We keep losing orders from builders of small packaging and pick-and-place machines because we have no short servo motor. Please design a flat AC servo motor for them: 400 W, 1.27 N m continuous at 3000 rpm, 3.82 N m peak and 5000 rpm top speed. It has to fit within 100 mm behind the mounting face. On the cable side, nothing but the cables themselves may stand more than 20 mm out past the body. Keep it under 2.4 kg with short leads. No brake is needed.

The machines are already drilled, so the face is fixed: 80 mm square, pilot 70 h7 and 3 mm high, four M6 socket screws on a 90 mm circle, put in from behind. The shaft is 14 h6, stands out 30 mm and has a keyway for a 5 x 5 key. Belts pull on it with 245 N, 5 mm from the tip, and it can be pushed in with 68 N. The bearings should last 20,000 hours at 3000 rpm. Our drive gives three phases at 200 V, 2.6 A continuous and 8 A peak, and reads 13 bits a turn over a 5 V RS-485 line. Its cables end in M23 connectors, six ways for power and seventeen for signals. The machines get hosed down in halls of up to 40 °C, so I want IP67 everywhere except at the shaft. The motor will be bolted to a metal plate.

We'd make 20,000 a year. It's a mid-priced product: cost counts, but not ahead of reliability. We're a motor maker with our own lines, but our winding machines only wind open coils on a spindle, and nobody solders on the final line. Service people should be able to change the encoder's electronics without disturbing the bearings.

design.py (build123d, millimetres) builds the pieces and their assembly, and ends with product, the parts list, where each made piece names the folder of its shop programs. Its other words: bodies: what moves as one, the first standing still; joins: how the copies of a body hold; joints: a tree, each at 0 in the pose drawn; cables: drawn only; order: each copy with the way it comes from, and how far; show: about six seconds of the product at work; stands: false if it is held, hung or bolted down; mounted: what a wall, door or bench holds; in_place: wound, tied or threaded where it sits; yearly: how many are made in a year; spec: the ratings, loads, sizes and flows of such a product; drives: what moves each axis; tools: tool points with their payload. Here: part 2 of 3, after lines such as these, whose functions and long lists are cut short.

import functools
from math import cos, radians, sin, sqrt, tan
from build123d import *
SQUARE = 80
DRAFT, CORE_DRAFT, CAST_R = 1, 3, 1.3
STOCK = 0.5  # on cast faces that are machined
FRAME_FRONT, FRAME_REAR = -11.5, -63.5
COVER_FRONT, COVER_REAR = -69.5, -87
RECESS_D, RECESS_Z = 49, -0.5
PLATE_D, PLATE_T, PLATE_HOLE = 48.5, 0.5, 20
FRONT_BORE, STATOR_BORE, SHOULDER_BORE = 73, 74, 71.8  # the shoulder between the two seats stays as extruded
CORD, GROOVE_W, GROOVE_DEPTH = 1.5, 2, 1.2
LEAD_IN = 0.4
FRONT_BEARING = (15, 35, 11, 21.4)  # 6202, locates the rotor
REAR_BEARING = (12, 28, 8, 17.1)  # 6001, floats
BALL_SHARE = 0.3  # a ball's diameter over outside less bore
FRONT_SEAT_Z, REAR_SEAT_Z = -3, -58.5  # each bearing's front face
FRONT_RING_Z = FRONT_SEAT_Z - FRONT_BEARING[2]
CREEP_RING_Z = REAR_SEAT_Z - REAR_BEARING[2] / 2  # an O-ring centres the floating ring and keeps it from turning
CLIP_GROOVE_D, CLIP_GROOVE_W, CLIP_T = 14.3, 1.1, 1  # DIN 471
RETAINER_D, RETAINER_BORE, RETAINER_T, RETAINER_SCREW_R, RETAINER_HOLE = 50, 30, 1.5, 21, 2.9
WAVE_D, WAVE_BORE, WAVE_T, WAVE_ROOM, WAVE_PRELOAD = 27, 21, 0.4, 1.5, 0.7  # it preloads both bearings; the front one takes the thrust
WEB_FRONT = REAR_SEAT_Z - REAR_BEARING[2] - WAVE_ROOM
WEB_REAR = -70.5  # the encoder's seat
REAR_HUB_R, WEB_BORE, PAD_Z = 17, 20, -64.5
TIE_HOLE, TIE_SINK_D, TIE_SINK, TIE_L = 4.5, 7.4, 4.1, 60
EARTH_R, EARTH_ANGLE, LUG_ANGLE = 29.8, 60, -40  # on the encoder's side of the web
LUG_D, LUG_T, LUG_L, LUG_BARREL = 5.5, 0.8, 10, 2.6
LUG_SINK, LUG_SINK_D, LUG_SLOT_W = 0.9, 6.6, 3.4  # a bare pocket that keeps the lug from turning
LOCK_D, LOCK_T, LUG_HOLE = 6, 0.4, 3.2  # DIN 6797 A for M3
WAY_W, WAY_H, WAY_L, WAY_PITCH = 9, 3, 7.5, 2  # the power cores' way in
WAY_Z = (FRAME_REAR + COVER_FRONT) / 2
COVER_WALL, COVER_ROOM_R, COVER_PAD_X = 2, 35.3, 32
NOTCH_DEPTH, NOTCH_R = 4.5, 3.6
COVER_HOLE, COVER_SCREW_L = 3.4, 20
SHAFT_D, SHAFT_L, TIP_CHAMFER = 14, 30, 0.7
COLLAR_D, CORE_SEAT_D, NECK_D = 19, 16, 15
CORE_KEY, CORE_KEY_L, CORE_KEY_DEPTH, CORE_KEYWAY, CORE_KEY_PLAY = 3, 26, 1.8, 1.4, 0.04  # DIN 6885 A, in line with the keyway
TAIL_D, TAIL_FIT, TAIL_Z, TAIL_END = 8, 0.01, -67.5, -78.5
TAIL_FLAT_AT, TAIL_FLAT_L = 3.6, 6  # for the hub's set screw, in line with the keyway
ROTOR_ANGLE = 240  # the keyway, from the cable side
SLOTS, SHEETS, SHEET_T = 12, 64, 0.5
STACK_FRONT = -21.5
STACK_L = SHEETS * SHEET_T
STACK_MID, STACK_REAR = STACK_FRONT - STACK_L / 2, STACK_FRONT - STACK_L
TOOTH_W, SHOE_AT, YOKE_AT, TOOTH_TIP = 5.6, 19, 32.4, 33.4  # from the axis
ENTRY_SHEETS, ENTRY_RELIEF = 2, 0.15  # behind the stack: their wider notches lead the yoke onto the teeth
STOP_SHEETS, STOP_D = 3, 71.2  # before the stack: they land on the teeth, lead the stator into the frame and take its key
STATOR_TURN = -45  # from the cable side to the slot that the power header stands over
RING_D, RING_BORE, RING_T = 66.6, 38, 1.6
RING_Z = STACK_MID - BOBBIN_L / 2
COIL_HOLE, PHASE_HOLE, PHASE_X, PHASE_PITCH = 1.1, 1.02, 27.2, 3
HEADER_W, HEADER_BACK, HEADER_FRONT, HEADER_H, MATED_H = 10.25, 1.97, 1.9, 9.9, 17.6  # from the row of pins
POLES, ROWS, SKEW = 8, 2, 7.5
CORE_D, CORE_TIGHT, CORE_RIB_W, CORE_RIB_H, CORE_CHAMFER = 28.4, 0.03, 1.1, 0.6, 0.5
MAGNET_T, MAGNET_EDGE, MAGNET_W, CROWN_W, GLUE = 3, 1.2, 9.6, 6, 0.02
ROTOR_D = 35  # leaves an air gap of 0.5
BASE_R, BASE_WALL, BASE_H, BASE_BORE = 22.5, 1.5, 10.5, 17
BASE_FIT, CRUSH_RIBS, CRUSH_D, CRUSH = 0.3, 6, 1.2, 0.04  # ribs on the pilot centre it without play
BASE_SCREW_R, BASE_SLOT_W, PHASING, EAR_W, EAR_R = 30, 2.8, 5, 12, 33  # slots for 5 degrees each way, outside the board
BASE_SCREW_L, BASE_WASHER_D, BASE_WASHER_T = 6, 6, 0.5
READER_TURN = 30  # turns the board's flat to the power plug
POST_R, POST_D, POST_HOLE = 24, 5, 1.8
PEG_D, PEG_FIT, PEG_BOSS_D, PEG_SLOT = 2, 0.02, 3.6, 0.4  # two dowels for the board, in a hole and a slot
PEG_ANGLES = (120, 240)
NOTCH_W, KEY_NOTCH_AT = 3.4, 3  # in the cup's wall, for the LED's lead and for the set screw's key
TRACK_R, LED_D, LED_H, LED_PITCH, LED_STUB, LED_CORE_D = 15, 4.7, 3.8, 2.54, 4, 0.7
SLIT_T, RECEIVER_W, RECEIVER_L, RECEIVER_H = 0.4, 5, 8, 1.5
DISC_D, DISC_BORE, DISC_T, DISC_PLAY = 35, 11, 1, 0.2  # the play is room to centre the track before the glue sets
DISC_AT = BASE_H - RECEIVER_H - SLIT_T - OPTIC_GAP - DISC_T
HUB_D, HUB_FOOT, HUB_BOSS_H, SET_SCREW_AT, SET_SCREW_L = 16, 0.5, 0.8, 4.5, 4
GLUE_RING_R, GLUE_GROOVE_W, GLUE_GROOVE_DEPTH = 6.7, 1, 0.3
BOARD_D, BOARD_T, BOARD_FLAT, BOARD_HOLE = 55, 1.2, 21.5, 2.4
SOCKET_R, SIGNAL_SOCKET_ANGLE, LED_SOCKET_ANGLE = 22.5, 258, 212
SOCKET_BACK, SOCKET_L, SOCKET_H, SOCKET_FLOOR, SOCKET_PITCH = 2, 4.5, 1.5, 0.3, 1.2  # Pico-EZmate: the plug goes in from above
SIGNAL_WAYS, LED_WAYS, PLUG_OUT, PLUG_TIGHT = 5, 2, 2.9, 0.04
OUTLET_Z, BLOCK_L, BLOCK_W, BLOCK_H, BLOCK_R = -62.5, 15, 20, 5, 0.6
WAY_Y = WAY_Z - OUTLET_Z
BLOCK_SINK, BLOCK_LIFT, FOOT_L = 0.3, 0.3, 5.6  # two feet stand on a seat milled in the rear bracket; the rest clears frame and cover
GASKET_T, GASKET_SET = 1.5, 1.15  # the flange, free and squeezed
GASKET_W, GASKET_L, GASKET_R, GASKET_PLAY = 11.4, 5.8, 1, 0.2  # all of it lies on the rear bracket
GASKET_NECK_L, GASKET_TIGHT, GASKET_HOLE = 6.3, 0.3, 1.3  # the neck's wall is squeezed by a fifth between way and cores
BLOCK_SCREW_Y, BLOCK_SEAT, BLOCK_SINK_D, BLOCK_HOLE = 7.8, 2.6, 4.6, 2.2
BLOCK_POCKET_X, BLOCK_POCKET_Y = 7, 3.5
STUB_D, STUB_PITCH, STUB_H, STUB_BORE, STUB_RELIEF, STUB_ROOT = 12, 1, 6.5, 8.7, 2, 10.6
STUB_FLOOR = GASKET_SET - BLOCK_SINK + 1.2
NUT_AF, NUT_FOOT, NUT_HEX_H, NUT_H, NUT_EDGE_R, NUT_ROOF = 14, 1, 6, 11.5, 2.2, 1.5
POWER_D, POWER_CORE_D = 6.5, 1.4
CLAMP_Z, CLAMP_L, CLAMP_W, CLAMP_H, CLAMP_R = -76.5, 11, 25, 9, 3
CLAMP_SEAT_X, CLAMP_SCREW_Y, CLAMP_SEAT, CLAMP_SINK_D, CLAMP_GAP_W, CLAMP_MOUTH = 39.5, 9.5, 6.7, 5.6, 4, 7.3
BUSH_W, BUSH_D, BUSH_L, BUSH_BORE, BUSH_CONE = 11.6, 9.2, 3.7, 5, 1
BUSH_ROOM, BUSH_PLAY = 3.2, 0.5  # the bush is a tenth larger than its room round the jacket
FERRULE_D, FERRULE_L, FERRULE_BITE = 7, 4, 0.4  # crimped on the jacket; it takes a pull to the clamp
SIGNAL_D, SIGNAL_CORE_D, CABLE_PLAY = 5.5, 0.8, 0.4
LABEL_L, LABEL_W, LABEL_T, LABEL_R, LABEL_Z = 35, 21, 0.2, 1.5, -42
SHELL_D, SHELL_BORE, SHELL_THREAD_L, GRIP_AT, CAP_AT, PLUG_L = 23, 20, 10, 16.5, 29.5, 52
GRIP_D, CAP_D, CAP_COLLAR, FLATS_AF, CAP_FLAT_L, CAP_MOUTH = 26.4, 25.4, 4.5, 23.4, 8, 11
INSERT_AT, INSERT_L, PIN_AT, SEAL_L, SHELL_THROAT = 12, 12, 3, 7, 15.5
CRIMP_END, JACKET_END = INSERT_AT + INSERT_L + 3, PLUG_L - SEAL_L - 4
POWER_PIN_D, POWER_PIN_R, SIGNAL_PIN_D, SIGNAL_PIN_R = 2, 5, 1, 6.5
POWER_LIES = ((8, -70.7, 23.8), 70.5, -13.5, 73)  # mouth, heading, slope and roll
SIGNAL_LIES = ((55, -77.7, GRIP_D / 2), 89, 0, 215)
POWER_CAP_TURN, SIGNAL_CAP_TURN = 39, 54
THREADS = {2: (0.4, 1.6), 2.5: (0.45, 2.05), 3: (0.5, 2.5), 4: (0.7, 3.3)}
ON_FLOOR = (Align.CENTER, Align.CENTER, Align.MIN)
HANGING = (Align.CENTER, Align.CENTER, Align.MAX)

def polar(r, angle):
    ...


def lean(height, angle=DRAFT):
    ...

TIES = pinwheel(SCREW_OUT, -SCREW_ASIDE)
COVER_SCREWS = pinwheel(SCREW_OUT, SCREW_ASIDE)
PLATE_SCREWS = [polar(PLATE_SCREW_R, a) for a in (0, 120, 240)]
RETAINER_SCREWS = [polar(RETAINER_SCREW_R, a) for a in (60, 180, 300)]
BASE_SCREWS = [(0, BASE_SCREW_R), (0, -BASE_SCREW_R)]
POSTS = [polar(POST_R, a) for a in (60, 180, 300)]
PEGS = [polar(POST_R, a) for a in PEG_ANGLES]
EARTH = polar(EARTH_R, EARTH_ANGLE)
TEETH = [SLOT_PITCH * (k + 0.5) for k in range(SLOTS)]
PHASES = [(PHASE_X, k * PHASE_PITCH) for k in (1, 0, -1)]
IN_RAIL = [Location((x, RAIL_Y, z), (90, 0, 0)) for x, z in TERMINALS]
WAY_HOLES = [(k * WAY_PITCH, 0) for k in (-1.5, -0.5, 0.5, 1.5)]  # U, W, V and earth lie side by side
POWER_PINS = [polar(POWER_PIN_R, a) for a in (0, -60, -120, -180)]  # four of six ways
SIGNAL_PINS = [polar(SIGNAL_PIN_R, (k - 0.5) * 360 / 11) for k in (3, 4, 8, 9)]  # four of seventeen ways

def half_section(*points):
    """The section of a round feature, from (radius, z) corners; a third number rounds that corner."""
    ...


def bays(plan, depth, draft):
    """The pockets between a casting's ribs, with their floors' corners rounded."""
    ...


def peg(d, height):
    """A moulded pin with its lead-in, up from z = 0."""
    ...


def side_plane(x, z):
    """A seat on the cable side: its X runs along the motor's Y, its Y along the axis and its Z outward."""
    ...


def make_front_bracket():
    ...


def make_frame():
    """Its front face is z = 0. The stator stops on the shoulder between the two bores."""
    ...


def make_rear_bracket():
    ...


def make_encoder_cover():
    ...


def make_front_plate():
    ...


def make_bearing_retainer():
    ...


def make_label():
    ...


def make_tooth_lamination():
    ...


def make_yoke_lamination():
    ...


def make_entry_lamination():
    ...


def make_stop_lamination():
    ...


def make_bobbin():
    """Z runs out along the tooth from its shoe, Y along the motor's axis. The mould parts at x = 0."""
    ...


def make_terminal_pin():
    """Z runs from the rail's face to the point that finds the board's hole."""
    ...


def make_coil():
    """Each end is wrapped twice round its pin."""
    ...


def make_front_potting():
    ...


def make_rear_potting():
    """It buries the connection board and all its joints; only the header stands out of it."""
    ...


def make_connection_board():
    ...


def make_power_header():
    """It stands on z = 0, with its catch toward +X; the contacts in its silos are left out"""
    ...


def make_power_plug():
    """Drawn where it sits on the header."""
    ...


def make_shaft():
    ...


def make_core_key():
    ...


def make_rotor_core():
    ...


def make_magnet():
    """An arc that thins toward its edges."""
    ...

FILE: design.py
def tube(outside, bore, length):
    with BuildPart() as ring:
        with BuildSketch():
            Circle(outside / 2)
            Circle(bore / 2, mode=Mode.SUBTRACT)
        extrude(amount=length)
    return ring.part


def make_magnet_wrap():
    return tube(ROTOR_D, CORE_D + 2 * (MAGNET_T + GLUE), STACK_L)


def inner_ring(bore, outside, width, shoulder):
    with BuildPart() as ring:
        add(tube(shoulder, bore, width))
        chamfer(ring.edges().filter_by(GeomType.CIRCLE).group_by(SortBy.RADIUS)[0], 0.5)
        with Locations((0, 0, width / 2)):
            Torus((bore + outside) / 4, BALL_SHARE * (outside - bore) / 2 + 0.04, mode=Mode.SUBTRACT)
    return ring.part


def outer_ring(bore, outside, width, shoulder):
    """With its two shields, which lie below the ring's faces; the balls are drawn as one ring"""
    r, land, gap = outside / 2, outside / 2 - (shoulder - bore) / 2 + 0.4, shoulder / 2 + 0.25
    with BuildPart() as ring:
        revolve(half_section((gap, 0.3), (land, 0.3), (land, 0), (r, 0, 0.6), (r, width, 0.6), (land, width), (land, width - 0.3), (gap, width - 0.3)))
        with Locations((0, 0, width / 2)):
            Torus((bore + outside) / 4, BALL_SHARE * (outside - bore) / 2)
    return ring.part


def make_front_inner_ring():
    return inner_ring(*FRONT_BEARING)


def make_front_outer_ring():
    return outer_ring(*FRONT_BEARING)


def make_rear_inner_ring():
    return inner_ring(*REAR_BEARING)


def make_rear_outer_ring():
    return outer_ring(*REAR_BEARING)


def make_retaining_ring():
    with BuildPart() as clip:
        with BuildSketch():
            with Locations((-0.4, 0)):
                Circle(CLIP_GROOVE_D / 2 + 1.8)
            with Locations((8.5, 2), (8.5, -2)):
                Circle(1.7)
                Circle(0.85, mode=Mode.SUBTRACT)
            Circle(CLIP_GROOVE_D / 2, mode=Mode.SUBTRACT)
            Rectangle(COLLAR_D, 1, align=(Align.MIN, Align.CENTER), mode=Mode.SUBTRACT)
        extrude(amount=CLIP_T)
    return clip.part


def make_wave_washer():
    """Three waves, drawn higher than their room by the preload."""
    rise, steps = (WAVE_ROOM + WAVE_PRELOAD - WAVE_T) / 2, 12
    with BuildPart() as wave:
        for k in range(steps + 1):
            with BuildSketch(Plane.XZ.rotated((0, 0, 120 * k / steps))):
                with Locations(((WAVE_D + WAVE_BORE) / 4, rise * sin(radians(360 * k / steps)))):
                    Rectangle((WAVE_D - WAVE_BORE) / 2, WAVE_T)
        loft()
    with BuildPart() as washer:
        with PolarLocations(0, 3):
            add(wave.part)
    return washer.part


def o_ring(bore):
    with BuildPart() as ring:
        Torus(bore / 2 - CORD / 2, CORD / 2)
    return ring.part


def make_front_o_ring():
    return o_ring(FRONT_BORE)


def make_rear_o_ring():
    return o_ring(STATOR_BORE)


def make_creep_ring():
    return o_ring(REAR_BEARING[1] + 2 * CORD)


# ---------------------------------------------------------------- encoder

def make_encoder_base():
    """A cup whose wall keeps dust off the disc; it carries the LED and the board. Tape closes its two notches"""
    wall, pilot, bore = BASE_R - BASE_WALL, (WEB_BORE - BASE_FIT) / 2, BASE_BORE / 2
    reader = Plane.XY.rotated((0, 0, READER_TURN))
    with BuildPart() as base:
        revolve(half_section((bore + 0.1, BASE_WALL), (bore, -BASE_WALL), (pilot - LEAD_IN, -BASE_WALL), (pilot - 0.02, LEAD_IN - BASE_WALL), (pilot, 0), (BASE_R, 0),
                             (BASE_R - lean(BASE_H), BASE_H), (wall + lean(BASE_H), BASE_H), (wall, BASE_WALL, 0.6)))
        with PolarLocations(WEB_BORE / 2 + CRUSH - CRUSH_D / 2, CRUSH_RIBS):
            add(peg(CRUSH_D, BASE_WALL - 0.1).rotate(Axis.X, 180))
        # two ears with slots for phasing
        with BuildSketch():
            RectangleRounded(EAR_W, 2 * EAR_R, 3)
            Circle(wall + 0.5, mode=Mode.SUBTRACT)
            for angle in (90, 270):
                SlotArc(Edge.make_circle(BASE_SCREW_R, start_angle=angle - PHASING, end_angle=angle + PHASING), BASE_SLOT_W, mode=Mode.SUBTRACT)
        extrude(amount=BASE_WALL)
        # posts and dowels for the board, and the LED's sleeve; the dowels' bosses join the wall at their full width
        with BuildSketch(reader):
            with Locations(*POSTS):
                Circle(POST_D / 2)
            for angle in PEG_ANGLES:
                with PolarLocations(POST_R, 1, angle):
                    Circle(PEG_BOSS_D / 2)
                    Rectangle(POST_R - BASE_R + BASE_WALL / 2, PEG_BOSS_D, align=(Align.MAX, Align.CENTER))
        extrude(amount=BASE_H, taper=DRAFT)
        with BuildSketch(reader.offset(BASE_WALL)):
            with Locations((-TRACK_R, 0)):
                Circle(LED_D / 2 + 1.2)
                Circle(LED_D / 2 + 0.1, mode=Mode.SUBTRACT)
                Rectangle(LED_PITCH + 1.2, LED_D, align=(Align.CENTER, Align.MAX), mode=Mode.SUBTRACT)
        extrude(amount=2.5)
        with Locations(reader):
            with Locations(*[(x, y, BASE_H) for x, y in PEGS]):
                add(peg(PEG_D - PEG_FIT, BOARD_T + LEAD_IN))
            with Locations(*[(x, y, BASE_WALL) for x, y in POSTS]):
                Cone(POST_HOLE / 2 - 0.07, POST_HOLE / 2 + 0.03, BASE_H - BASE_WALL, align=ON_FLOOR, mode=Mode.SUBTRACT)
        for angle, foot in ((READER_TURN + LED_SOCKET_ANGLE, BASE_WALL), (-ROTOR_ANGLE, KEY_NOTCH_AT)):
            with BuildSketch(Plane.XY.offset(foot)):
                with PolarLocations(wall, 1, angle):
                    Rectangle(3 * BASE_WALL, NOTCH_W)
            extrude(amount=BASE_H - foot, taper=-DRAFT, mode=Mode.SUBTRACT)
    return base.part


def make_encoder_hub():
    """The ring groove and the cross groove let air and spare glue out from under the disc. The set screw lies on +X."""
    r, boss, bore, top = HUB_D / 2, (DISC_BORE - DISC_PLAY) / 2, TAIL_D / 2, DISC_AT + HUB_BOSS_H
    with BuildPart() as hub:
        revolve(half_section((bore + LEAD_IN, HUB_FOOT), (r, HUB_FOOT), (r, DISC_AT), (boss, DISC_AT), (boss, top - 0.3), (boss - 0.3, top), (bore, top), (bore, HUB_FOOT + LEAD_IN)))
        with BuildSketch(Plane.XY.offset(DISC_AT)):
            Circle(GLUE_RING_R + GLUE_GROOVE_W / 2)
            Rectangle(GLUE_GROOVE_W, HUB_D + 2)
            Circle(GLUE_RING_R - GLUE_GROOVE_W / 2, mode=Mode.SUBTRACT)
        extrude(amount=-GLUE_GROOVE_DEPTH, mode=Mode.SUBTRACT)
        with Locations(side_plane(0, SET_SCREW_AT)):
            Cylinder(3 / 2, HUB_D, align=ON_FLOOR, mode=Mode.SUBTRACT)
    return hub.part


def make_code_disc():
    return tube(DISC_D, DISC_BORE, DISC_T)


def make_encoder_led():
    """A can with a collimating lens; its sleeved legs point to -Y and are crimped to a flying lead."""
    with BuildPart() as led:
        revolve(half_section((0, 0), (LED_D / 2, 0), (LED_D / 2, LED_H - 1), (LED_D / 2 - 0.4, LED_H - 1), (LED_D / 2 - 0.8, LED_H, 1), (0, LED_H)))
        with BuildSketch(Plane.XZ):
            with Locations((-LED_PITCH / 2, LED_CORE_D), (LED_PITCH / 2, LED_CORE_D)):
                Circle(LED_CORE_D / 2 + 0.1)
        extrude(amount=LED_STUB)
    return led.part


def make_receiver():
    with BuildPart() as receiver:
        Box(RECEIVER_W, RECEIVER_L, RECEIVER_H, align=HANGING)
        chamfer(receiver.edges().filter_by(Axis.Z), 0.4)
    return receiver.part


def make_fixed_slit():
    with BuildPart() as slit:
        Box(RECEIVER_W - 1, RECEIVER_L - 1, SLIT_T, align=HANGING)
    return slit.part


def make_encoder_board():
    with BuildPart() as board:
        with BuildSketch():
            Circle(BOARD_D / 2)
            with Locations((BOARD_FLAT, 0)):
                Rectangle(BOARD_D, BOARD_D, align=(Align.MIN, Align.CENTER), mode=Mode.SUBTRACT)
            with Locations(*POSTS):
                Circle(BOARD_HOLE / 2, mode=Mode.SUBTRACT)
            with Locations(PEGS[0]):
                Circle(PEG_D / 2, mode=Mode.SUBTRACT)
            with Locations(PEGS[1]):
                SlotCenterToCenter(PEG_SLOT, PEG_D, 90, mode=Mode.SUBTRACT)
        extrude(amount=BOARD_T)
    return board.part


def plug_plan(ways, tight=0):
    """The lead leaves toward +X. The shoulders take a pull on it, and the plug fits one way only."""
    neck = ways * SOCKET_PITCH - 0.2
    with BuildSketch(Plane.XY.offset(SOCKET_FLOOR)) as plan:
        with Locations((0.8 - SOCKET_BACK, 0)):
            Rectangle(SOCKET_L - 1.4, neck + 0.8 + tight, align=(Align.MIN, Align.CENTER))
        Rectangle(PLUG_OUT, neck, align=(Align.MIN, Align.CENTER))
    return plan.sketch


def board_socket(ways):
    with BuildPart() as socket:
        with Locations((-SOCKET_BACK, 0)):
            Box(SOCKET_L, ways * SOCKET_PITCH + 1.8, SOCKET_H, align=(Align.MIN, Align.CENTER, Align.MIN))
        extrude(plug_plan(ways), SOCKET_H, mode=Mode.SUBTRACT)
    return socket.part


def board_plug(ways):
    with BuildPart() as plug:
        extrude(plug_plan(ways, PLUG_TIGHT), SOCKET_H - SOCKET_FLOOR + 0.1)
    return plug.part


def make_encoder_socket():
    return board_socket(SIGNAL_WAYS)


def make_encoder_plug():
    return board_plug(SIGNAL_WAYS)


def make_led_socket():
    return board_socket(LED_WAYS)


def make_led_plug():
    return board_plug(LED_WAYS)


# ---------------------------------------------------------------- cable outlets

BLOCK_SCREWS = [(k * BLOCK_SCREW_Y, WAY_Y) for k in (1, -1)]
CLAMP_SCREWS = [(k * CLAMP_SCREW_Y, 0) for k in (1, -1)]


def block_underside():
    """The recess for the gasket's flange, the window for the cores, and two pockets that even out the wall."""
    roof = GASKET_SET - BLOCK_SINK
    with BuildPart() as hollow:
        with BuildSketch(Plane.XY.offset(roof)):
            with Locations((0, WAY_Y + GASKET_L / 2 + GASKET_PLAY)):
                RectangleRounded(GASKET_W + 2 * GASKET_PLAY, GASKET_L + 3, GASKET_R, align=(Align.CENTER, Align.MAX))
        extrude(amount=-GASKET_SET, taper=-CORE_DRAFT)
        with BuildSketch(Plane.XY.offset(roof)) as window:
            with Locations((0, WAY_Y)):
                SlotOverall(WAY_W, WAY_H)
        add(bays(window.sketch, BLOCK_H - 1 - roof, CORE_DRAFT))
        with BuildSketch(Plane.XY.offset(BLOCK_LIFT)) as pockets:
            with Locations((BLOCK_POCKET_X, BLOCK_POCKET_Y), (-BLOCK_POCKET_X, BLOCK_POCKET_Y)):
                RectangleRounded(3, 4.8, 1.2)
        add(bays(pockets.sketch, BLOCK_H - 2, CORE_DRAFT))
    return hollow.part


@functools.cache
def outlet_block_casting():
    r, bore, top = STUB_D / 2 + 0.35, STUB_BORE / 2 - STOCK, BLOCK_H + STUB_H
    with BuildPart() as casting:
        with BuildSketch(Plane.XY.offset(BLOCK_LIFT)):
            RectangleRounded(BLOCK_W, BLOCK_L, BLOCK_R)
        extrude(amount=BLOCK_H - BLOCK_LIFT, taper=2 * DRAFT)
        with BuildSketch(Plane.XY.offset(BLOCK_LIFT)):
            with Locations((0, WAY_Y)):
                RectangleRounded(BLOCK_W - 0.4, FOOT_L, BLOCK_R)
        extrude(amount=-BLOCK_LIFT - BLOCK_SINK, taper=CORE_DRAFT)
        revolve(half_section((0, BLOCK_H), (r + 0.1, BLOCK_H), (r - 0.1, top), (0, top)))
        # the cable's bore from above meets the cores' window from below
        revolve(half_section((0, STUB_FLOOR), (bore - 0.1, STUB_FLOOR, 0.8), (bore + 0.25, top), (0, top)), mode=Mode.SUBTRACT)
        add(block_underside(), mode=Mode.SUBTRACT)
        # the screws' heads lie in scoops that open to the corners
        with BuildSketch(Plane.XY.offset(BLOCK_SEAT)):
            for x, y in BLOCK_SCREWS:
                with Locations((x + (5 - BLOCK_SINK_D / 2) * x / abs(x), y - 5 + BLOCK_SINK_D / 2)):
                    RectangleRounded(10, 10, BLOCK_SINK_D / 2)
        extrude(amount=BLOCK_H - BLOCK_SEAT, taper=-CORE_DRAFT, mode=Mode.SUBTRACT)
    return casting.part


def make_outlet_block():
    r, root, top = STUB_D / 2, STUB_ROOT / 2, BLOCK_H + STUB_H
    with BuildPart() as block:
        add(outlet_block_casting())
        # the gland's M12 x 1 thread and its relief
        revolve(half_section((r + 1, BLOCK_H), (root, BLOCK_H), (root, BLOCK_H + STUB_RELIEF), (r, BLOCK_H + STUB_RELIEF), (r, top - 0.6), (r - 0.6, top), (r + 1, top)), mode=Mode.SUBTRACT)
        # the bore is drilled out, so that no flash stands where the cores pass
        with Locations((0, 0, STUB_FLOOR)):
            Cylinder(STUB_BORE / 2, top, align=ON_FLOOR, mode=Mode.SUBTRACT)
        with Locations(*[(x, y, BLOCK_SEAT) for x, y in BLOCK_SCREWS]):
            Hole(BLOCK_HOLE / 2, BLOCK_SEAT + BLOCK_SINK)
    return block.part


def make_outlet_gasket():
    """Drawn free. Its neck seals in the way and round each core, whatever the block does; its flange seals the block."""
    with BuildPart() as gasket:
        with BuildSketch():
            SlotOverall(WAY_W + GASKET_TIGHT, WAY_H + GASKET_TIGHT)
        extrude(amount=-GASKET_NECK_L)
        chamfer(gasket.edges().group_by(Axis.Z)[0], LEAD_IN)
        with BuildSketch():
            RectangleRounded(GASKET_W, GASKET_L, GASKET_R)
        extrude(amount=GASKET_T)
        with Locations(*WAY_HOLES):
            Hole(GASKET_HOLE / 2)
    return gasket.part


def make_gland_nut():
    with BuildPart() as nut:
        with BuildSketch():
            RegularPolygon(NUT_AF / 2, 6, major_radius=False)
        extrude(amount=NUT_HEX_H)
        revolve(half_section((0, 0), (NUT_AF / 2, 0), (NUT_AF / 2 + 1.5, 0.9), (NUT_AF / 2 + 1.5, NUT_HEX_H - 0.9), (NUT_AF / 2, NUT_HEX_H), (0, NUT_HEX_H)), mode=Mode.INTERSECT)
        revolve(half_section((0, NUT_HEX_H), (NUT_AF / 2, NUT_HEX_H), (NUT_AF / 2, NUT_H, NUT_EDGE_R), (0, NUT_H)))
        revolve(half_section((0, 0), (STUB_D / 2, 0), (STUB_D / 2, STUB_H - NUT_FOOT + 0.5), (STUB_D / 2 - 0.5, STUB_H - NUT_FOOT + 0.5), (STUB_D / 2 - 0.5, NUT_H - NUT_ROOF),
                             ((POWER_D + CABLE_PLAY) / 2, NUT_H - NUT_ROOF), ((POWER_D + CABLE_PLAY) / 2, NUT_H), (0, NUT_H)), mode=Mode.SUBTRACT)
    return nut.part


def make_gland_seal():
    """Drawn free: the nut squeezes it by a sixth, onto the jacket."""
    return tube(STUB_D - 1.2, POWER_D, (NUT_FOOT + NUT_H - NUT_ROOF - STUB_H) * 1.2)


def make_earth_lug():
    with BuildPart() as lug:
        with BuildSketch():
            Circle(LUG_D / 2)
            Rectangle(LUG_L - 3, LUG_BARREL, align=(Align.MIN, Align.CENTER))
            Circle(LUG_HOLE / 2, mode=Mode.SUBTRACT)
        extrude(amount=LUG_T)
        with BuildSketch(Plane.YZ.offset(LUG_L)):
            with Locations((0, LUG_BARREL / 2)):
                Circle(LUG_BARREL / 2 + 0.05)
                Circle(POWER_CORE_D / 2 + 0.05, mode=Mode.SUBTRACT)
        extrude(amount=-5)
    return lug.part


def make_lock_washer():
    """Its six teeth are drawn pressed flat."""
    with BuildPart() as washer:
        with BuildSketch():
            Circle(LOCK_D / 2)
            Circle(LUG_HOLE / 2, mode=Mode.SUBTRACT)
            with PolarLocations(LOCK_D / 2, 6):
                Rectangle(1.4, 1.2, mode=Mode.SUBTRACT)
        extrude(amount=LOCK_T)
    return washer.part

def bush_form(play, length):
    """The outside of the cable bush, or its pocket; the cone drives the rubber onto the jacket."""
    with BuildPart() as form:
        with BuildSketch():
            SlotOverall(BUSH_W + play, BUSH_D + play)
        extrude(amount=length, taper=2 * DRAFT)
        chamfer(form.edges().group_by(Axis.Z)[-1], BUSH_CONE)
    return form.part


def make_cable_clamp():
    hole, ferrule, shoulder = (SIGNAL_D + CABLE_PLAY) / 2, FERRULE_D / 2 + 0.05, BUSH_ROOM + FERRULE_L
    with BuildPart() as clamp:
        with BuildSketch():
            RectangleRounded(CLAMP_W, CLAMP_L, CLAMP_R)
        extrude(amount=CLAMP_H, taper=DRAFT)
        fillet(clamp.edges().group_by(Axis.Z)[-1], 0.6)
        # the screws' heads lie in round pockets that open to the ends
        with BuildSketch(Plane.XY.offset(CLAMP_SEAT)):
            with Locations(*CLAMP_SCREWS):
                Circle(CLAMP_SINK_D / 2)
            with GridLocations(2 * (CLAMP_SCREW_Y + 3), 0, 2, 1):
                Rectangle(6, CLAMP_GAP_W)
        extrude(amount=CLAMP_H - CLAMP_SEAT, taper=-CORE_DRAFT, mode=Mode.SUBTRACT)
        # pockets for bush and ferrule, and a flared mouth for the cable
        add(bush_form(BUSH_PLAY, BUSH_ROOM), mode=Mode.SUBTRACT)
        revolve(half_section((0, BUSH_ROOM), (ferrule + lean(FERRULE_L, 1.5), BUSH_ROOM), (ferrule, shoulder), (hole, shoulder), (hole + 0.05, CLAMP_H - 0.9, 1),
                             (CLAMP_MOUTH / 2, CLAMP_H), (0, CLAMP_H)), mode=Mode.SUBTRACT)
        with Locations(*CLAMP_SCREWS):
            Cone(1.6, 1.4, CLAMP_SEAT, align=ON_FLOOR, mode=Mode.SUBTRACT)
    return clamp.part


def make_cable_bush():
    """Drawn free: it is stretched over the jacket, and the clamp squeezes it onto the cover."""
    with BuildPart() as bush:
        add(bush_form(0, BUSH_L))
        Hole(BUSH_BORE / 2)
    return bush.part


def make_cable_ferrule():
    """As crimped."""
    return tube(FERRULE_D, SIGNAL_D - FERRULE_BITE, FERRULE_L)


# ---------------------------------------------------------------- connectors

def make_connector_shell():
    """The M23 x 1 thread is drawn as rings"""
    r, back = SHELL_D / 2, INSERT_AT + INSERT_L
    thread = [p for k in range(SHELL_THREAD_L) for p in ((r - 0.55, k + 0.1), (r, k + 0.5), (r, k + 0.65))]
    with BuildPart() as shell:
        revolve(half_section((SHELL_BORE / 2 + 0.3, 0), (r - 0.65, 0), *thread, (r - 0.7, SHELL_THREAD_L + 0.2), (r - 0.7, SHELL_THREAD_L + 1.6), (r - 0.1, SHELL_THREAD_L + 2.4),
                             (r - 0.1, GRIP_AT - 2.2), (r - 0.6, GRIP_AT - 2), (r - 0.6, GRIP_AT - 1.2), (r, GRIP_AT - 1), (r, GRIP_AT), (r - 0.7, GRIP_AT),
                             (r - 0.7, JACKET_END), (CAP_MOUTH / 2 - 1, JACKET_END), (SHELL_THROAT / 2, back + 4), (SHELL_THROAT / 2, back), (SHELL_BORE / 2, back), (SHELL_BORE / 2, 0.3)))
        with Locations((SHELL_BORE / 2, 0, 0.3)):
            Box(1.4, 1.6, INSERT_AT - 0.3, align=ON_FLOOR)  # the key
    return shell.part


def make_connector_grip():
    r, bore = GRIP_D / 2, SHELL_D / 2 - 0.7
    with BuildPart() as grip:
        revolve(half_section((bore, GRIP_AT), (r - 1.4, GRIP_AT), (r, GRIP_AT + 1.2), (r, CAP_AT - 0.2), (r - 0.2, CAP_AT), (bore, CAP_AT)))
        Box(SQUARE, FLATS_AF, PLUG_L, align=ON_FLOOR, mode=Mode.INTERSECT)
        with Locations((r, 0, CAP_AT - 0.3)):
            Box(0.6, 1.8, 9, align=HANGING)  # a rib that marks the key
    return grip.part


def make_connector_cap():
    r, bore = CAP_D / 2, SHELL_D / 2 - 0.7
    with BuildPart() as cap:
        revolve(half_section((bore, CAP_AT), (GRIP_D / 2 - 0.2, CAP_AT), (GRIP_D / 2, CAP_AT + 0.2), (GRIP_D / 2, CAP_AT + CAP_COLLAR), (r, CAP_AT + CAP_COLLAR + 1.2),
                             (r, PLUG_L - 2.5, 2), (r - 2.2, PLUG_L, 1), (CAP_MOUTH / 2, PLUG_L), (CAP_MOUTH / 2, PLUG_L - 2), (CAP_MOUTH / 2 + 1.5, PLUG_L - 2),
                             (CAP_MOUTH / 2 + 1.5, PLUG_L - 2 - SEAL_L), (bore, PLUG_L - 4 - SEAL_L)))
        with Locations((0, 0, PLUG_L)):
            with GridLocations(0, FLATS_AF + 4, 1, 2):
                Box(CAP_D, 4, CAP_FLAT_L, align=HANGING, mode=Mode.SUBTRACT)
    return cap.part


def make_power_seal():
    return tube(CAP_MOUTH + 3, POWER_D, SEAL_L)


def make_signal_seal():
    return tube(CAP_MOUTH + 3, SIGNAL_D, SEAL_L)


def insert(ways, d):
    with BuildPart() as body:
        with BuildSketch(Plane.XY.offset(INSERT_AT)):
            Circle(SHELL_BORE / 2)
            with Locations(*ways):
                Circle(d / 2, mode=Mode.SUBTRACT)
        extrude(amount=INSERT_L)
    return body.part


def make_power_insert():
    return insert([polar(POWER_PIN_R, a) for a in range(0, 360, 60)], POWER_PIN_D)


def make_signal_insert():
    return insert([(0, 0), *[polar(SIGNAL_PIN_R / 2, a) for a in range(0, 360, 72)], *[polar(SIGNAL_PIN_R, (k + 0.5) * 360 / 11) for k in range(11)]], SIGNAL_PIN_D)


def pin(d):
    back = INSERT_AT + INSERT_L
    with BuildPart() as contact:
        revolve(half_section((0, PIN_AT), (d / 2, PIN_AT, d * 0.45), (d / 2, back), (d / 2 + 0.3, back), (d / 2 + 0.3, CRIMP_END), (0, CRIMP_END)))
    return contact.part


def make_power_pin():
    return pin(POWER_PIN_D)


def make_signal_pin():
    return pin(SIGNAL_PIN_D)


# ---------------------------------------------------------------- screws

def pan_screw(d, length, head_d, head_h, point=0.6):
    """A pan head with a cross recess."""
    with BuildPart() as screw:
        revolve(half_section((0, -length), (d / 2 - point * d / 5, -length), (d / 2, point * d / 5 - length), (d / 2, 0), (head_d / 2, 0),
                             (head_d / 2, head_h, head_h * 0.55), (0, head_h)))
        for plane in (Plane.XZ, Plane.YZ):
            with BuildSketch(plane):
                Polygon((-0.3 * head_d, head_h), (-0.08 * head_d, 0.25 * head_h), (0.08 * head_d, 0.25 * head_h), (0.3 * head_d, head_h), align=None)
            extrude(amount=0.07 * head_d, both=True, mode=Mode.SUBTRACT)
    return screw.part


def socket_screw(d, length, head_d, head_h, key, edge):
    """A head with a hexagon socket."""
    with BuildPart() as screw:
        revolve(half_section((0, -length), (0.38 * d, -length), (d / 2, 0.12 * d - length), (d / 2, 0), (head_d / 2, 0), (head_d / 2, head_h, edge), (0, head_h)))
        with BuildSketch(Plane.XY.offset(head_h)):
            RegularPolygon(key / 2, 6, major_radius=False)
        extrude(amount=-0.6 * head_h, mode=Mode.SUBTRACT)
    return screw.part


def make_tie_screw():
    return socket_screw(4, TIE_L, 7, 4, 3, 0.4)


def make_retainer_screw():
    return socket_screw(2.5, 6, 4.7, 1.4, 1.5, 1.2)


def make_hub_screw():
    with BuildPart() as screw:
        revolve(half_section((0, -SET_SCREW_L), (1, -SET_SCREW_L), (3 / 2, 0.5 - SET_SCREW_L), (3 / 2, 0), (0, 0)))
        with BuildSketch():
            RegularPolygon(1.5 / 2, 6, major_radius=False)
        extrude(amount=-1.6, mode=Mode.SUBTRACT)
    return screw.part


def make_plate_screw():
    return pan_screw(2, 5, 4, 1.6)


def make_block_screw():
    return pan_screw(2, 6, 4, 1.6)


def make_base_screw():
    """With its captive washer, whose underside is z = 0."""
    with BuildPart() as screw:
        with Locations((0, 0, BASE_WASHER_T)):
            add(pan_screw(2.5, BASE_SCREW_L, 5, 2.1))
        Cylinder(BASE_WASHER_D / 2, BASE_WASHER_T, align=ON_FLOOR)
    return screw.part


def make_clamp_screw():
    return pan_screw(2.5, 10, 5, 2.1)


def make_earth_screw():
    return pan_screw(3, 6, 5.6, 2.4)


def make_cover_screw():
    return pan_screw(3, COVER_SCREW_L, 5.6, 2.4)


def make_board_screw():
    return pan_screw(2.2, 6.5, 4.2, 1.8, 2)


# ---------------------------------------------------------------- places

def lying(mouth, heading, slope, roll):
    return Pos(mouth) * Rot(0, 0, heading) * Rot(0, 90 - slope, 0) * Rot(0, 0, roll)


MOTOR = Plane(origin=(0, 0, SQUARE / 2), x_dir=(0, 1, 0), z_dir=(1, 0, 0)).location
ROTOR = MOTOR * Rot(0, 0, ROTOR_ANGLE)
BACKWARD = Rot(180, 0, 0)
ENCODER = MOTOR * Pos(0, 0, WEB_REAR) * BACKWARD
HUB = ROTOR * Pos(0, 0, WEB_REAR) * BACKWARD
OUTLET = MOTOR * side_plane(SQUARE / 2, OUTLET_Z).location
CLAMP = MOTOR * side_plane(CLAMP_SEAT_X, CLAMP_Z).location
STATOR = MOTOR * Rot(0, 0, STATOR_TURN)
RING = STATOR * Pos(0, 0, RING_Z) * BACKWARD
HEADER = RING * Pos(PHASE_X, 0, RING_T)
LUG = MOTOR * Pos(*EARTH, WEB_REAR + LUG_SINK) * Rot(0, 0, LUG_ANGLE) * BACKWARD
READER = ENCODER * Rot(0, 0, READER_TURN)
LED = READER * Pos(-TRACK_R, 0, BASE_WALL)
SOCKET, LED_SOCKET = [READER * Rot(0, 0, a) * Pos(SOCKET_R, 0, BASE_H + BOARD_T) for a in (SIGNAL_SOCKET_ANGLE, LED_SOCKET_ANGLE)]
POWER_PLUG, SIGNAL_PLUG = lying(*POWER_LIES), lying(*SIGNAL_LIES)
ON_TEETH = [STATOR * Rot(0, 0, a) * side_plane(SHOE_AT, STACK_MID).location for a in TEETH]
IN_STACK = [STATOR * Pos(0, 0, STACK_FRONT - SHEET_T * (k + 1)) for k in range(SHEETS)]
IN_ROWS = [ROTOR * Pos(0, 0, STACK_MID) * side * Rot(0, 0, -SKEW / 2) for side in (Pos(), BACKWARD)]

if __name__ == "__main__":
    tooth_lamination, yoke_lamination, bobbin, coil = make_tooth_lamination(), make_yoke_lamination(), make_bobbin(), make_coil()
    entry_lamination, stop_lamination, terminal_pin = make_entry_lamination(), make_stop_lamination(), make_terminal_pin()
    rotor_core, magnet, rear_o_ring = make_rotor_core(), make_magnet(), make_rear_o_ring()
    connector_shell, connector_grip, connector_cap = make_connector_shell(), make_connector_grip(), make_connector_cap()
    power_pin, signal_pin = make_power_pin(), make_signal_pin()
    tie_screw, retainer_screw, plate_screw, block_screw = make_tie_screw(), make_retainer_screw(), make_plate_screw(), make_block_screw()
    base_screw, clamp_screw, cover_screw, board_screw = make_base_screw(), make_clamp_screw(), make_cover_screw(), make_board_screw()
    assembly = Compound(children=[
        MOTOR * Pos(0, 0, FRAME_FRONT) * make_frame(),  # Frame-1
        MOTOR * make_front_bracket(),  # Front bracket-1
        MOTOR * make_rear_bracket(),  # Rear bracket-1
        MOTOR * make_encoder_cover(),  # Encoder cover-1
        MOTOR * Pos(0, 0, RECESS_Z) * make_front_plate(),  # Front plate-1
        Pos(LABEL_Z, 0, SQUARE) * make_label(),  # Label-1
        *[place * tooth_lamination for place in IN_STACK],  # Tooth lamination
        *[place * yoke_lamination for place in IN_STACK],  # Yoke lamination
        *[STATOR * Pos(0, 0, STACK_REAR - SHEET_T * (k + 1)) * entry_lamination for k in range(ENTRY_SHEETS)],  # Entry lamination
        *[STATOR * Pos(0, 0, STACK_FRONT + SHEET_T * k) * stop_lamination for k in range(STOP_SHEETS)],  # Stop lamination
        *[place * bobbin for place in ON_TEETH],  # Bobbin
        *[place * seat * terminal_pin for place in ON_TEETH for seat in IN_RAIL],  # Terminal pin
        *[place * coil for place in ON_TEETH],  # Coil
        RING * make_connection_board(),  # Connection board-1
        HEADER * make_power_header(),  # Power header-1
        HEADER * make_power_plug(),  # Power plug-1
        STATOR * make_front_potting(),  # Front potting-1
        STATOR * make_rear_potting(),  # Rear potting-1
        ROTOR * make_shaft(),  # Shaft-1
        ROTOR * side_plane(CORE_SEAT_D / 2 - CORE_KEY_DEPTH, STACK_MID).location * make_core_key(),  # Core key-1
        *[place * rotor_core for place in IN_ROWS],  # Rotor core
        *[place * Rot(0, 0, k * 360 / POLES) * magnet for place in IN_ROWS for k in range(POLES)],  # Magnet
        ROTOR * Pos(0, 0, STACK_REAR) * make_magnet_wrap(),  # Magnet wrap-1
        ROTOR * Pos(0, 0, FRONT_RING_Z) * make_front_inner_ring(),  # Front inner ring-1
        MOTOR * Pos(0, 0, FRONT_RING_Z) * make_front_outer_ring(),  # Front outer ring-1
        ROTOR * Pos(0, 0, WEB_FRONT + WAVE_ROOM) * make_rear_inner_ring(),  # Rear inner ring-1
        MOTOR * Pos(0, 0, WEB_FRONT + WAVE_ROOM) * make_rear_outer_ring(),  # Rear outer ring-1
        ROTOR * Pos(0, 0, FRONT_SEAT_Z) * make_retaining_ring(),  # Retaining ring-1
        MOTOR * Pos(0, 0, FRONT_RING_Z - RETAINER_T) * make_bearing_retainer(),  # Bearing retainer-1
        MOTOR * Pos(0, 0, WEB_FRONT + WAVE_ROOM / 2) * make_wave_washer(),  # Wave washer-1
        MOTOR * Pos(0, 0, FRAME_FRONT - GROOVE_W / 2) * make_front_o_ring(),  # Front O-ring-1
        *[MOTOR * Pos(0, 0, z) * rear_o_ring for z in (FRAME_REAR + GROOVE_W / 2, COVER_FRONT - GROOVE_W / 2)],  # Rear O-ring
        MOTOR * Pos(0, 0, CREEP_RING_Z) * make_creep_ring(),  # Creep ring-1
        ENCODER * make_encoder_base(),  # Encoder base-1
        LED * make_encoder_led(),  # Encoder LED-1
        HUB * make_encoder_hub(),  # Encoder hub-1
        HUB * Pos(0, 0, DISC_AT) * make_code_disc(),  # Code disc-1
        HUB * side_plane(TAIL_FLAT_AT + SET_SCREW_L, SET_SCREW_AT).location * make_hub_screw(),  # Hub screw-1
        READER * Pos(0, 0, BASE_H) * make_encoder_board(),  # Encoder board-1
        READER * Pos(-TRACK_R, 0, BASE_H) * make_receiver(),  # Receiver-1
        READER * Pos(-TRACK_R, 0, BASE_H - RECEIVER_H) * make_fixed_slit(),  # Fixed slit-1
        SOCKET * make_encoder_socket(),  # Encoder socket-1
        SOCKET * make_encoder_plug(),  # Encoder plug-1
        LED_SOCKET * make_led_socket(),  # LED socket-1
        LED_SOCKET * make_led_plug(),  # LED plug-1
        OUTLET * Pos(0, WAY_Y, (GASKET_SET - GASKET_T) / 2 - BLOCK_SINK) * make_outlet_gasket(),  # Outlet gasket-1
        OUTLET * make_outlet_block(),  # Outlet block-1
        OUTLET * Pos(0, 0, BLOCK_H + STUB_H - 0.45) * make_gland_seal(),  # Gland seal-1
        OUTLET * Pos(0, 0, BLOCK_H + NUT_FOOT) * make_gland_nut(),  # Gland nut-1
        LUG * make_lock_washer(),  # Lock washer-1
        LUG * Pos(0, 0, LOCK_T) * make_earth_lug(),  # Earth lug-1
        LUG * Pos(0, 0, LUG_T + LOCK_T) * make_earth_screw(),  # Earth screw-1
        CLAMP * Pos(0, 0, (BUSH_ROOM - BUSH_L) / 2) * make_cable_bush(),  # Cable bush-1
        CLAMP * Pos(0, 0, BUSH_ROOM) * make_cable_ferrule(),  # Cable ferrule-1
        CLAMP * make_cable_clamp(),  # Cable clamp-1
        *[MOTOR * Pos(x, y, COVER_FRONT + TIE_SINK) * BACKWARD * tie_screw for x, y in TIES],  # Tie screw
        *[MOTOR * Pos(x, y, COVER_REAR + NOTCH_DEPTH) * BACKWARD * cover_screw for x, y in COVER_SCREWS],  # Cover screw
        *[MOTOR * Pos(x, y, RECESS_Z + PLATE_T) * plate_screw for x, y in PLATE_SCREWS],  # Plate screw
        *[MOTOR * Pos(x, y, FRONT_RING_Z - RETAINER_T) * BACKWARD * retainer_screw for x, y in RETAINER_SCREWS],  # Retainer screw
        *[ENCODER * Pos(x, y, BASE_WALL) * base_screw for x, y in BASE_SCREWS],  # Base screw
        *[READER * Pos(x, y, BASE_H + BOARD_T) * board_screw for x, y in POSTS],  # Board screw
        *[OUTLET * Pos(x, y, BLOCK_SEAT) * block_screw for x, y in BLOCK_SCREWS],  # Block screw
        *[CLAMP * Pos(x, y, CLAMP_SEAT) * clamp_screw for x, y in CLAMP_SCREWS],  # Clamp screw
        POWER_PLUG * connector_shell,  # Power shell-1
        POWER_PLUG * connector_grip,  # Power grip-1
        POWER_PLUG * Rot(0, 0, POWER_CAP_TURN) * connector_cap,  # Power cap-1
        POWER_PLUG * make_power_insert(),  # Power insert-1
        POWER_PLUG * Pos(0, 0, PLUG_L - 2 - SEAL_L) * make_power_seal(),  # Power seal-1
        *[POWER_PLUG * Pos(x, y) * power_pin for x, y in POWER_PINS],  # Power pin
        SIGNAL_PLUG * connector_shell,  # Signal shell-1
        SIGNAL_PLUG * connector_grip,  # Signal grip-1
        SIGNAL_PLUG * Rot(0, 0, SIGNAL_CAP_TURN) * connector_cap,  # Signal cap-1
        SIGNAL_PLUG * make_signal_insert(),  # Signal insert-1
        SIGNAL_PLUG * Pos(0, 0, PLUG_L - 2 - SEAL_L) * make_signal_seal(),  # Signal seal-1
        *[SIGNAL_PLUG * Pos(x, y) * signal_pin for x, y in SIGNAL_PINS],  # Signal pin
    ])


def copies(name, count):
    return [f"{name}-{k + 1}" for k in range(count)]


def point(place, *xyz):
    return [round(v, 3) for v in (place * Pos(*xyz)).position]


def way(place, *xyz):
    return [round(v, 4) for v in ((place * Pos(*xyz)).position - place.position).normalized()]


def stop(place, at, heading):
    """A point of a cable, with its heading there."""
    return ["stator", point(place, *at), way(place, *heading)]


def loop(start, points, end):
    """A free length of cable between two stops."""
    line = [Vector(p) for p in (start[1], *points, end[1])]
    return [start, *[stop(Pos(), b, (b - a).normalized() + (c - b).normalized()) for a, b, c in zip(line, line[1:], line[2:])], end]


def bent(corners, d):
    """A core along straight runs, bent to three diameters at each corner."""
    line = [Vector(p) for p in corners]
    stops = [stop(Pos(), line[0], line[1] - line[0])]
    for a, b, c in zip(line, line[1:], line[2:]):
        into, out = (b - a).normalized(), (c - b).normalized()
        reach = 3 * d * tan(radians(into.get_angle(out) / 2))
        stops += [stop(Pos(), b - into * reach, into), stop(Pos(), b + out * reach, out)]
    return [*stops, stop(Pos(), line[-1], line[-1] - line[-2])]


def bought(name, finish, material, grams=None, **more):
    return {"bought": name, "finish": finish, "material": material, **({"grams": grams} if grams else {}), **more}


def connector(side, name):
    return {
        f"{side} shell": bought(name, "nickel", "brass"),
        f"{side} grip": bought(name, "#26262a plastic", "zinc in polyamide", 9),
        f"{side} cap": bought(name, "#26262a plastic", "zinc in polyamide", 24),
        f"{side} insert": bought(name, "black plastic", "PA6-GF30", 5),
        f"{side} seal": bought(name, "#5f8f68 rubber", "rubber FKM", 1.5),
        f"{side} pin": bought(name, "gold", "brass"),
    }


def connector_copies(side):
    return [f"{side} {part}-1" for part in ("shell", "grip", "cap", "insert", "seal")] + copies(f"{side} pin", 4)


def put(names, side, travel):
    return {"put": [names] if isinstance(names, str) else names, "from": side, "travel": travel}


def stack(sheets):
    return [{"put": sheets[:1]}, *[put(sheet, REAR, 5) for sheet in sheets[1:]]]


def bonded(sheets):
    return [[a, b, "glue"] for a, b in zip(sheets, sheets[1:])]


FRONT, REAR, SIDE, UP = [1, 0, 0], [-1, 0, 0], [0, 1, 0], [0, 0, 1]
PAINT = "#1d1c20 paint"
RESIN = "filled epoxy potting resin, class F, 1 W/mK"
MAGNETS = copies("Magnet", POLES * ROWS)
STAR = copies("Tooth lamination", SHEETS)
YOKE = [*copies("Stop lamination", STOP_SHEETS)[::-1], *copies("Yoke lamination", SHEETS), *copies("Entry lamination", ENTRY_SHEETS)]
COIL_PINS = [copies("Terminal pin", 2 * SLOTS)[2 * k:2 * k + 2] for k in range(SLOTS)]
POWER_LOOP = [(-60, 73, 39), (-53, 87, 37), (-40, 95, 34), (-21, 97, 31), (4, 89, 27), (23, 76, 22), (34, 61, 17), (38, 43, 12), (36, 22, 8), (33, 1, 7.5)]
SIGNAL_LOOP = [(-73, 62, 37), (-60, 70, 31), (-42, 71, 29), (-20, 63, 34), (5, 54, 36), (28, 45, 33), (42, 34, 29), (49, 22, 25), (53, 5, 19), (56, -11, 15.3)]
IN_JACKET = ((-1.3, -0.3), (-0.7, -1.7), (0.7, -1.7), (1.3, -0.3))  # where the four power cores leave it
ARCHES = ((29.4, (5.2, -4.4)), (28.4, (3.4, -8)), (27.2, (1, -11.6)))  # where each phase turns toward the cover, and where it turns again toward its plug
ARCH_H = 22.4  # over the connection board
SIGNAL_LANE, LED_LANE = 31.2, 29.5  # radii at which the leads pass the encoder


def power_core(k):
    """From the jacket's end in the gland, through the gasket and the web's window, to the power plug or the earth lug."""
    y, fan = WAY_HOLES[k][0], IN_JACKET[k]
    entry = [point(OUTLET, *fan, 9), point(OUTLET, *fan, 5), point(OUTLET, y, WAY_Y, 2.5)]
    if k == len(PHASES):
        barrel = LOCK_T + LUG_BARREL / 2
        return bent([*entry, point(MOTOR, ARCHES[0][0], y, WAY_Z), point(MOTOR, 29, 7.5, WEB_REAR - 2), point(LUG, LUG_L + 4, 0, barrel), point(LUG, LUG_L, 0, barrel)], POWER_CORE_D)
    (x, turn), aside = ARCHES[k], PHASES[k][1]
    arch = [point(MOTOR, x, y, WAY_Z), point(HEADER, *turn, ARCH_H), point(HEADER, 0, aside, ARCH_H)]
    return bent([*entry, *arch, point(HEADER, 0, aside, MATED_H - 3)], POWER_CORE_D)


def signal_core(k):
    """From the jacket's end in the cover's wall, round the encoder to the plug: slack to mate it with the cover off."""
    side, wire = (k - 2) * (SIGNAL_CORE_D + 0.05), SOCKET_H * 0.6
    aside, lane = (2 - k) * SOCKET_PITCH, SIGNAL_LANE + (k - 2) * SOCKET_PITCH
    return bent([point(MOTOR, COVER_PAD_X + 3, side, CLAMP_Z), point(MOTOR, COVER_PAD_X - 2.8 + side, side, CLAMP_Z), point(MOTOR, *polar(lane, 22), CLAMP_Z),
                 point(MOTOR, *polar(lane, 48), WEB_REAR - BASE_H - BOARD_T - wire), point(SOCKET, lane - SOCKET_R, aside, wire), point(SOCKET, PLUG_OUT, aside, wire)], SIGNAL_CORE_D)


def led_core(side):
    """From a leg of the LED, out through the cup's notch and round the board's rim to its plug."""
    aside, low, wire = side * SOCKET_PITCH / 2, BASE_WALL + LED_CORE_D - BASE_H - BOARD_T, SOCKET_H * 0.6
    return bent([point(LED, side * LED_PITCH / 2, -LED_STUB, LED_CORE_D), point(LED, side * LED_PITCH / 2, -LED_STUB - 2, LED_CORE_D), point(LED_SOCKET, -4, aside, low),
                 point(LED_SOCKET, LED_LANE - SOCKET_R, aside, low), point(LED_SOCKET, LED_LANE - SOCKET_R, aside, wire), point(LED_SOCKET, PLUG_OUT, aside, wire)], LED_CORE_D)


def crimped(plug, pins, spread):
    return [[stop(plug, (x * spread, y * spread, JACKET_END), (0, 0, -1)), stop(plug, (x, y, CRIMP_END), (0, 0, -1))] for x, y in pins]


product = {
    "name": "Flat AC servo motor, 400 W, 80 mm flange",
    "yearly": 20000,
    "pieces": {
        "Frame": {"folder": "frame", "material": "aluminium 6063-T6", "finish": PAINT},
        "Front bracket": {"folder": "front_bracket", "material": "aluminium A380", "finish": PAINT, "inside": "aluminium"},  # flange face and pilot rim are bare too
        "Rear bracket": {"folder": "rear_bracket", "material": "aluminium A380", "finish": PAINT},  # the earth lug's pocket and all seats are masked, and bare
        "Encoder cover": {"folder": "encoder_cover", "material": "aluminium A380", "finish": PAINT},
        "Front plate": {"folder": "front_plate", "material": "steel DC01", "finish": PAINT},
        "Bearing retainer": {"folder": "bearing_retainer", "material": "steel DC01", "finish": "zinc steel"},
        "Label": {"folder": "label", "material": "PET", "finish": "white plastic"},
        "Tooth lamination": {"folder": "tooth_lamination", "material": "electrical steel M400-50A", "finish": "steel"},
        "Yoke lamination": {"folder": "yoke_lamination", "material": "electrical steel M400-50A", "finish": "steel"},
        "Entry lamination": {"folder": "entry_lamination", "material": "electrical steel M400-50A", "finish": "steel"},
        "Stop lamination": {"folder": "stop_lamination", "material": "electrical steel M400-50A", "finish": "steel"},
        "Bobbin": {"folder": "bobbin", "material": "PBT-GF30 V0", "finish": "#e6dfc8 plastic"},
        "Connection board": {"folder": "connection_board", "material": "FR4", "finish": "green plastic"},
        "Shaft": {"folder": "shaft", "material": "steel C45", "finish": "steel"},
        "Rotor core": {"folder": "rotor_core", "material": "sintered steel", "finish": "steel"},
        "Encoder base": {"folder": "encoder_base", "material": "PBT-GF30", "finish": "black plastic"},
        "Encoder hub": {"folder": "encoder_hub", "material": "aluminium 6061-T6", "finish": "aluminium"},
        "Encoder board": {"folder": "encoder_board", "material": "FR4", "finish": "green plastic"},
        "Outlet block": {"folder": "outlet_block", "material": "aluminium A380", "finish": PAINT},
        "Outlet gasket": {"folder": "outlet_gasket", "material": "rubber NBR", "finish": "black rubber"},
        "Cable clamp": {"folder": "cable_clamp", "material": "zinc", "finish": PAINT},
        "Cable bush": {"folder": "cable_bush", "material": "rubber NBR", "finish": "black rubber"},
        "Coil": bought("enamelled copper winding wire 0.6 mm, class 155, 70 turns", "copper", "copper", 16.5),
        "Terminal pin": bought("bobbin terminal pin 0.8 x 7, tinned copper-clad steel", "tin", "steel"),
        "Power header": bought("Molex Micro-Fit 3.0 header 43650-0315, 3 ways, 600 V 8.5 A, 125 C", "black plastic", "LCP", 0.7),
        "Power plug": bought("Molex Micro-Fit 3.0 plug 43645-0300 with crimp contacts, 3 ways, keyed, latching", "black plastic", "PA6", 0.8),
        "Core key": bought(f"parallel key DIN 6885 A {CORE_KEY}x{CORE_KEY}x{CORE_KEY_L}", "steel", "steel C45"),
        # one pour fills both ends and the slots between them; it is drawn as two rings
        "Front potting": bought(RESIN, "#3b2f2a plastic", "epoxy resin", 16),
        "Rear potting": bought(RESIN, "#3b2f2a plastic", "epoxy resin", 31),
        "Magnet": bought("sintered NdFeB arc magnet N48SH, nickel plated", "nickel", "neodymium", 3.3),
        "Magnet wrap": bought("glass-fibre banding tape 0.28 mm, epoxy pre-impregnated", "#d9c98f plastic", "glass-fibre fabric", 1.9, flexible=True),  # pliant only until cured
        # C3 clearance leaves the balls free on the pressed journals, with the rotor warm
        # balls, cage and shields go with each outer ring
        "Front inner ring": bought("BEARING 6202, 2Z C3", "steel", "bearing steel 100Cr6", 13),
        "Front outer ring": bought("BEARING 6202, 2Z C3", "steel", "bearing steel 100Cr6", 32),
        "Rear inner ring": bought("BEARING 6001, 2Z C3", "steel", "bearing steel 100Cr6", 6),
        "Rear outer ring": bought("BEARING 6001, 2Z C3", "steel", "bearing steel 100Cr6", 16),
        "Retaining ring": bought("circlip DIN 471 15x1", "blackened steel", "spring steel", flexible=True),
        "Wave washer": bought("wave washer 27 x 21 x 0.4 for a 28 mm bearing seat, 87 N", "blackened steel", "spring steel", flexible=True),
        "Front O-ring": {"bought": "ORING 70x1.5", "material": "rubber NBR"},
        "Rear O-ring": {"bought": "ORING 71x1.5", "material": "rubber NBR"},
        "Creep ring": {"bought": "ORING 28x1.5", "material": "rubber FKM"},
        "Code disc": bought("chrome-on-glass code disc, 2048 lines with index and pole tracks", "clear", "glass", 2.3),
        # A and B share one field 2 mm long, window by window, so 0.05 off centre costs 4% of the signal and 2 degrees of quadrature
        "Fixed slit": bought("chrome-on-glass reticle with interleaved A and B windows", "clear", "glass"),
        "Receiver": bought("encoder photodiode phased array with amplifiers, 3.3 V, 125 C", "black plastic", "epoxy"),
        "Encoder LED": bought("infrared LED 850 nm 20 mA with collimating lens, 125 C", "gold", "steel"),
        "Encoder socket": bought("Molex Pico-EZmate socket 78171-0005, 5 ways, 105 C", "#efe8d5 plastic", "LCP"),
        "Encoder plug": bought("Molex Pico-EZmate plug 78172-0005, 5 ways, keyed, 105 C", "black plastic", "LCP"),
        "LED socket": bought("Molex Pico-EZmate socket 78171-0002, 2 ways, 105 C", "#efe8d5 plastic", "LCP"),
        "LED plug": bought("Molex Pico-EZmate plug 78172-0002, 2 ways, keyed, 105 C", "black plastic", "LCP"),
        "Cable ferrule": bought("crimp ferrule 7 x 4 for 5.5 mm cable, holds 100 N", "steel", "stainless steel 304"),
        "Gland nut": bought("cable gland dome nut M12x1", "#1d1c20 plastic", "PA6", 1,
                            threads=[{"male": False, "d": STUB_D, "pitch": STUB_PITCH, "from": [0, 0, 0], "to": [0, 0, STUB_H - NUT_FOOT + 0.5]}]),
        "Gland seal": bought("cable gland sealing ring for 6.5 mm cable", "black rubber", "rubber NBR"),
        "Earth lug": bought("crimp ring terminal M3, 0.5 to 1 mm2", "tin", "copper"),
        "Lock washer": bought("toothed lock washer DIN 6797 A 3.2", "zinc steel", "spring steel"),
        # the metric screws, but for the earth screw, go in with medium threadlocker, which is not listed as a join
        "Tie screw": {"bought": f"ISO4762 M4x{TIE_L}"},
        "Cover screw": {"bought": f"ISO7045 M3x{COVER_SCREW_L}"},
        "Plate screw": {"bought": "ISO7045 M2x5", "finish": "blackened steel"},

        "Retainer screw": {"bought": "ISO7380 M2.5x6"},
        "Base screw": bought(f"pan head screw with captive washer DIN 6900-1 M2.5x{BASE_SCREW_L}", "zinc steel", "steel",
                             threads=[{"male": True, "d": 2.5, "pitch": THREADS[2.5][0], "from": [0, 0, 0], "to": [0, 0, BASE_WASHER_T - BASE_SCREW_L]}]),
        "Block screw": {"bought": "ISO7045 M2x6", "finish": "blackened steel"},
        "Clamp screw": {"bought": "ISO7045 M2.5x10"},
        "Earth screw": {"bought": "ISO7045 M3x6"},
        "Hub screw": {"bought": f"ISO4026 M3x{SET_SCREW_L}"},
        "Board screw": {"bought": "TAPPING 2.2x6.5"},
        **connector("Power", "M23 power connector plug, 6 ways, 630 V 20 A, IP67"),
        **connector("Signal", "M23 signal connector plug, 17 ways, IP67"),
    },
    "bodies": {
        "stator": ["Frame-1"],
        "rotor": ["Shaft-1", "Core key-1", *copies("Rotor core", ROWS), *MAGNETS, "Magnet wrap-1", "Front inner ring-1", "Rear inner ring-1", "Retaining ring-1",
                  "Encoder hub-1", "Code disc-1", "Hub screw-1"],
    },
    "joins": [
        *bonded(STAR),  # by their baked varnish
        *bonded(YOKE),
        *[[tooth, yoke, "press"] for tooth, yoke in zip(STAR, YOKE[STOP_SHEETS:])],  # with the yoke at 150 C, which opens its notches by 0.05
        *[[yoke, "Frame-1", "press"] for yoke in YOKE[STOP_SHEETS:]],  # shrunk in, with the frame at 180 C
        *[[coil, bobbin, "glue"] for coil, bobbin in zip(copies("Coil", SLOTS), copies("Bobbin", SLOTS))],
        *[[bobbin, "Tooth lamination-1", "glue"] for bobbin in copies("Bobbin", SLOTS)],  # the resin bonds it to all sheets of its tooth
        *[join for k, pins in enumerate(COIL_PINS) for pin in pins
          for join in ([f"Bobbin-{k + 1}", pin, "overmould"], [pin, f"Coil-{k + 1}", "solder"], [pin, "Connection board-1", "solder"])],
        ["Power header-1", "Connection board-1", "solder"],
        ["Power plug-1", "Power header-1", "snap"],
        ["Front potting-1", "Frame-1", "glue"],
        ["Rear potting-1", "Frame-1", "glue"],
        *[[core, "Shaft-1", "press"] for core in copies("Rotor core", ROWS)],
        *[[magnet, f"Rotor core-{k // POLES + 1}", "glue"] for k, magnet in enumerate(MAGNETS)],
        *[["Magnet wrap-1", magnet, "glue"] for magnet in MAGNETS],
        ["Front inner ring-1", "Shaft-1", "press"],
        ["Rear inner ring-1", "Shaft-1", "press"],
        ["Code disc-1", "Encoder hub-1", "glue"],
        ["Encoder LED-1", "Encoder base-1", "glue"],
        ["Receiver-1", "Encoder board-1", "solder"],
        ["Fixed slit-1", "Receiver-1", "glue"],
        ["Encoder socket-1", "Encoder board-1", "solder"],
        ["Encoder plug-1", "Encoder socket-1", "press"],  # a friction lock that a hand undoes
        ["LED socket-1", "Encoder board-1", "solder"],
        ["LED plug-1", "LED socket-1", "press"],
        ["Label-1", "Frame-1", "glue"],
    ],
    "joints": [{"name": "shaft", "type": "hinge", "on": "stator", "moves": "rotor", "at": point(MOTOR, 0, 0, 0), "axis": FRONT}],
    "drives": [{"joint": "shaft", "by": ["Coil-1", "Magnet-1"], "rated": 1.27, "peak": 3.82, "speed": 5000 * 6, "brake": False}],
    "tools": [{"on": "Shaft-1", "at": point(MOTOR, 0, 0, SHAFT_L - 5), "payload_kg": 25}],
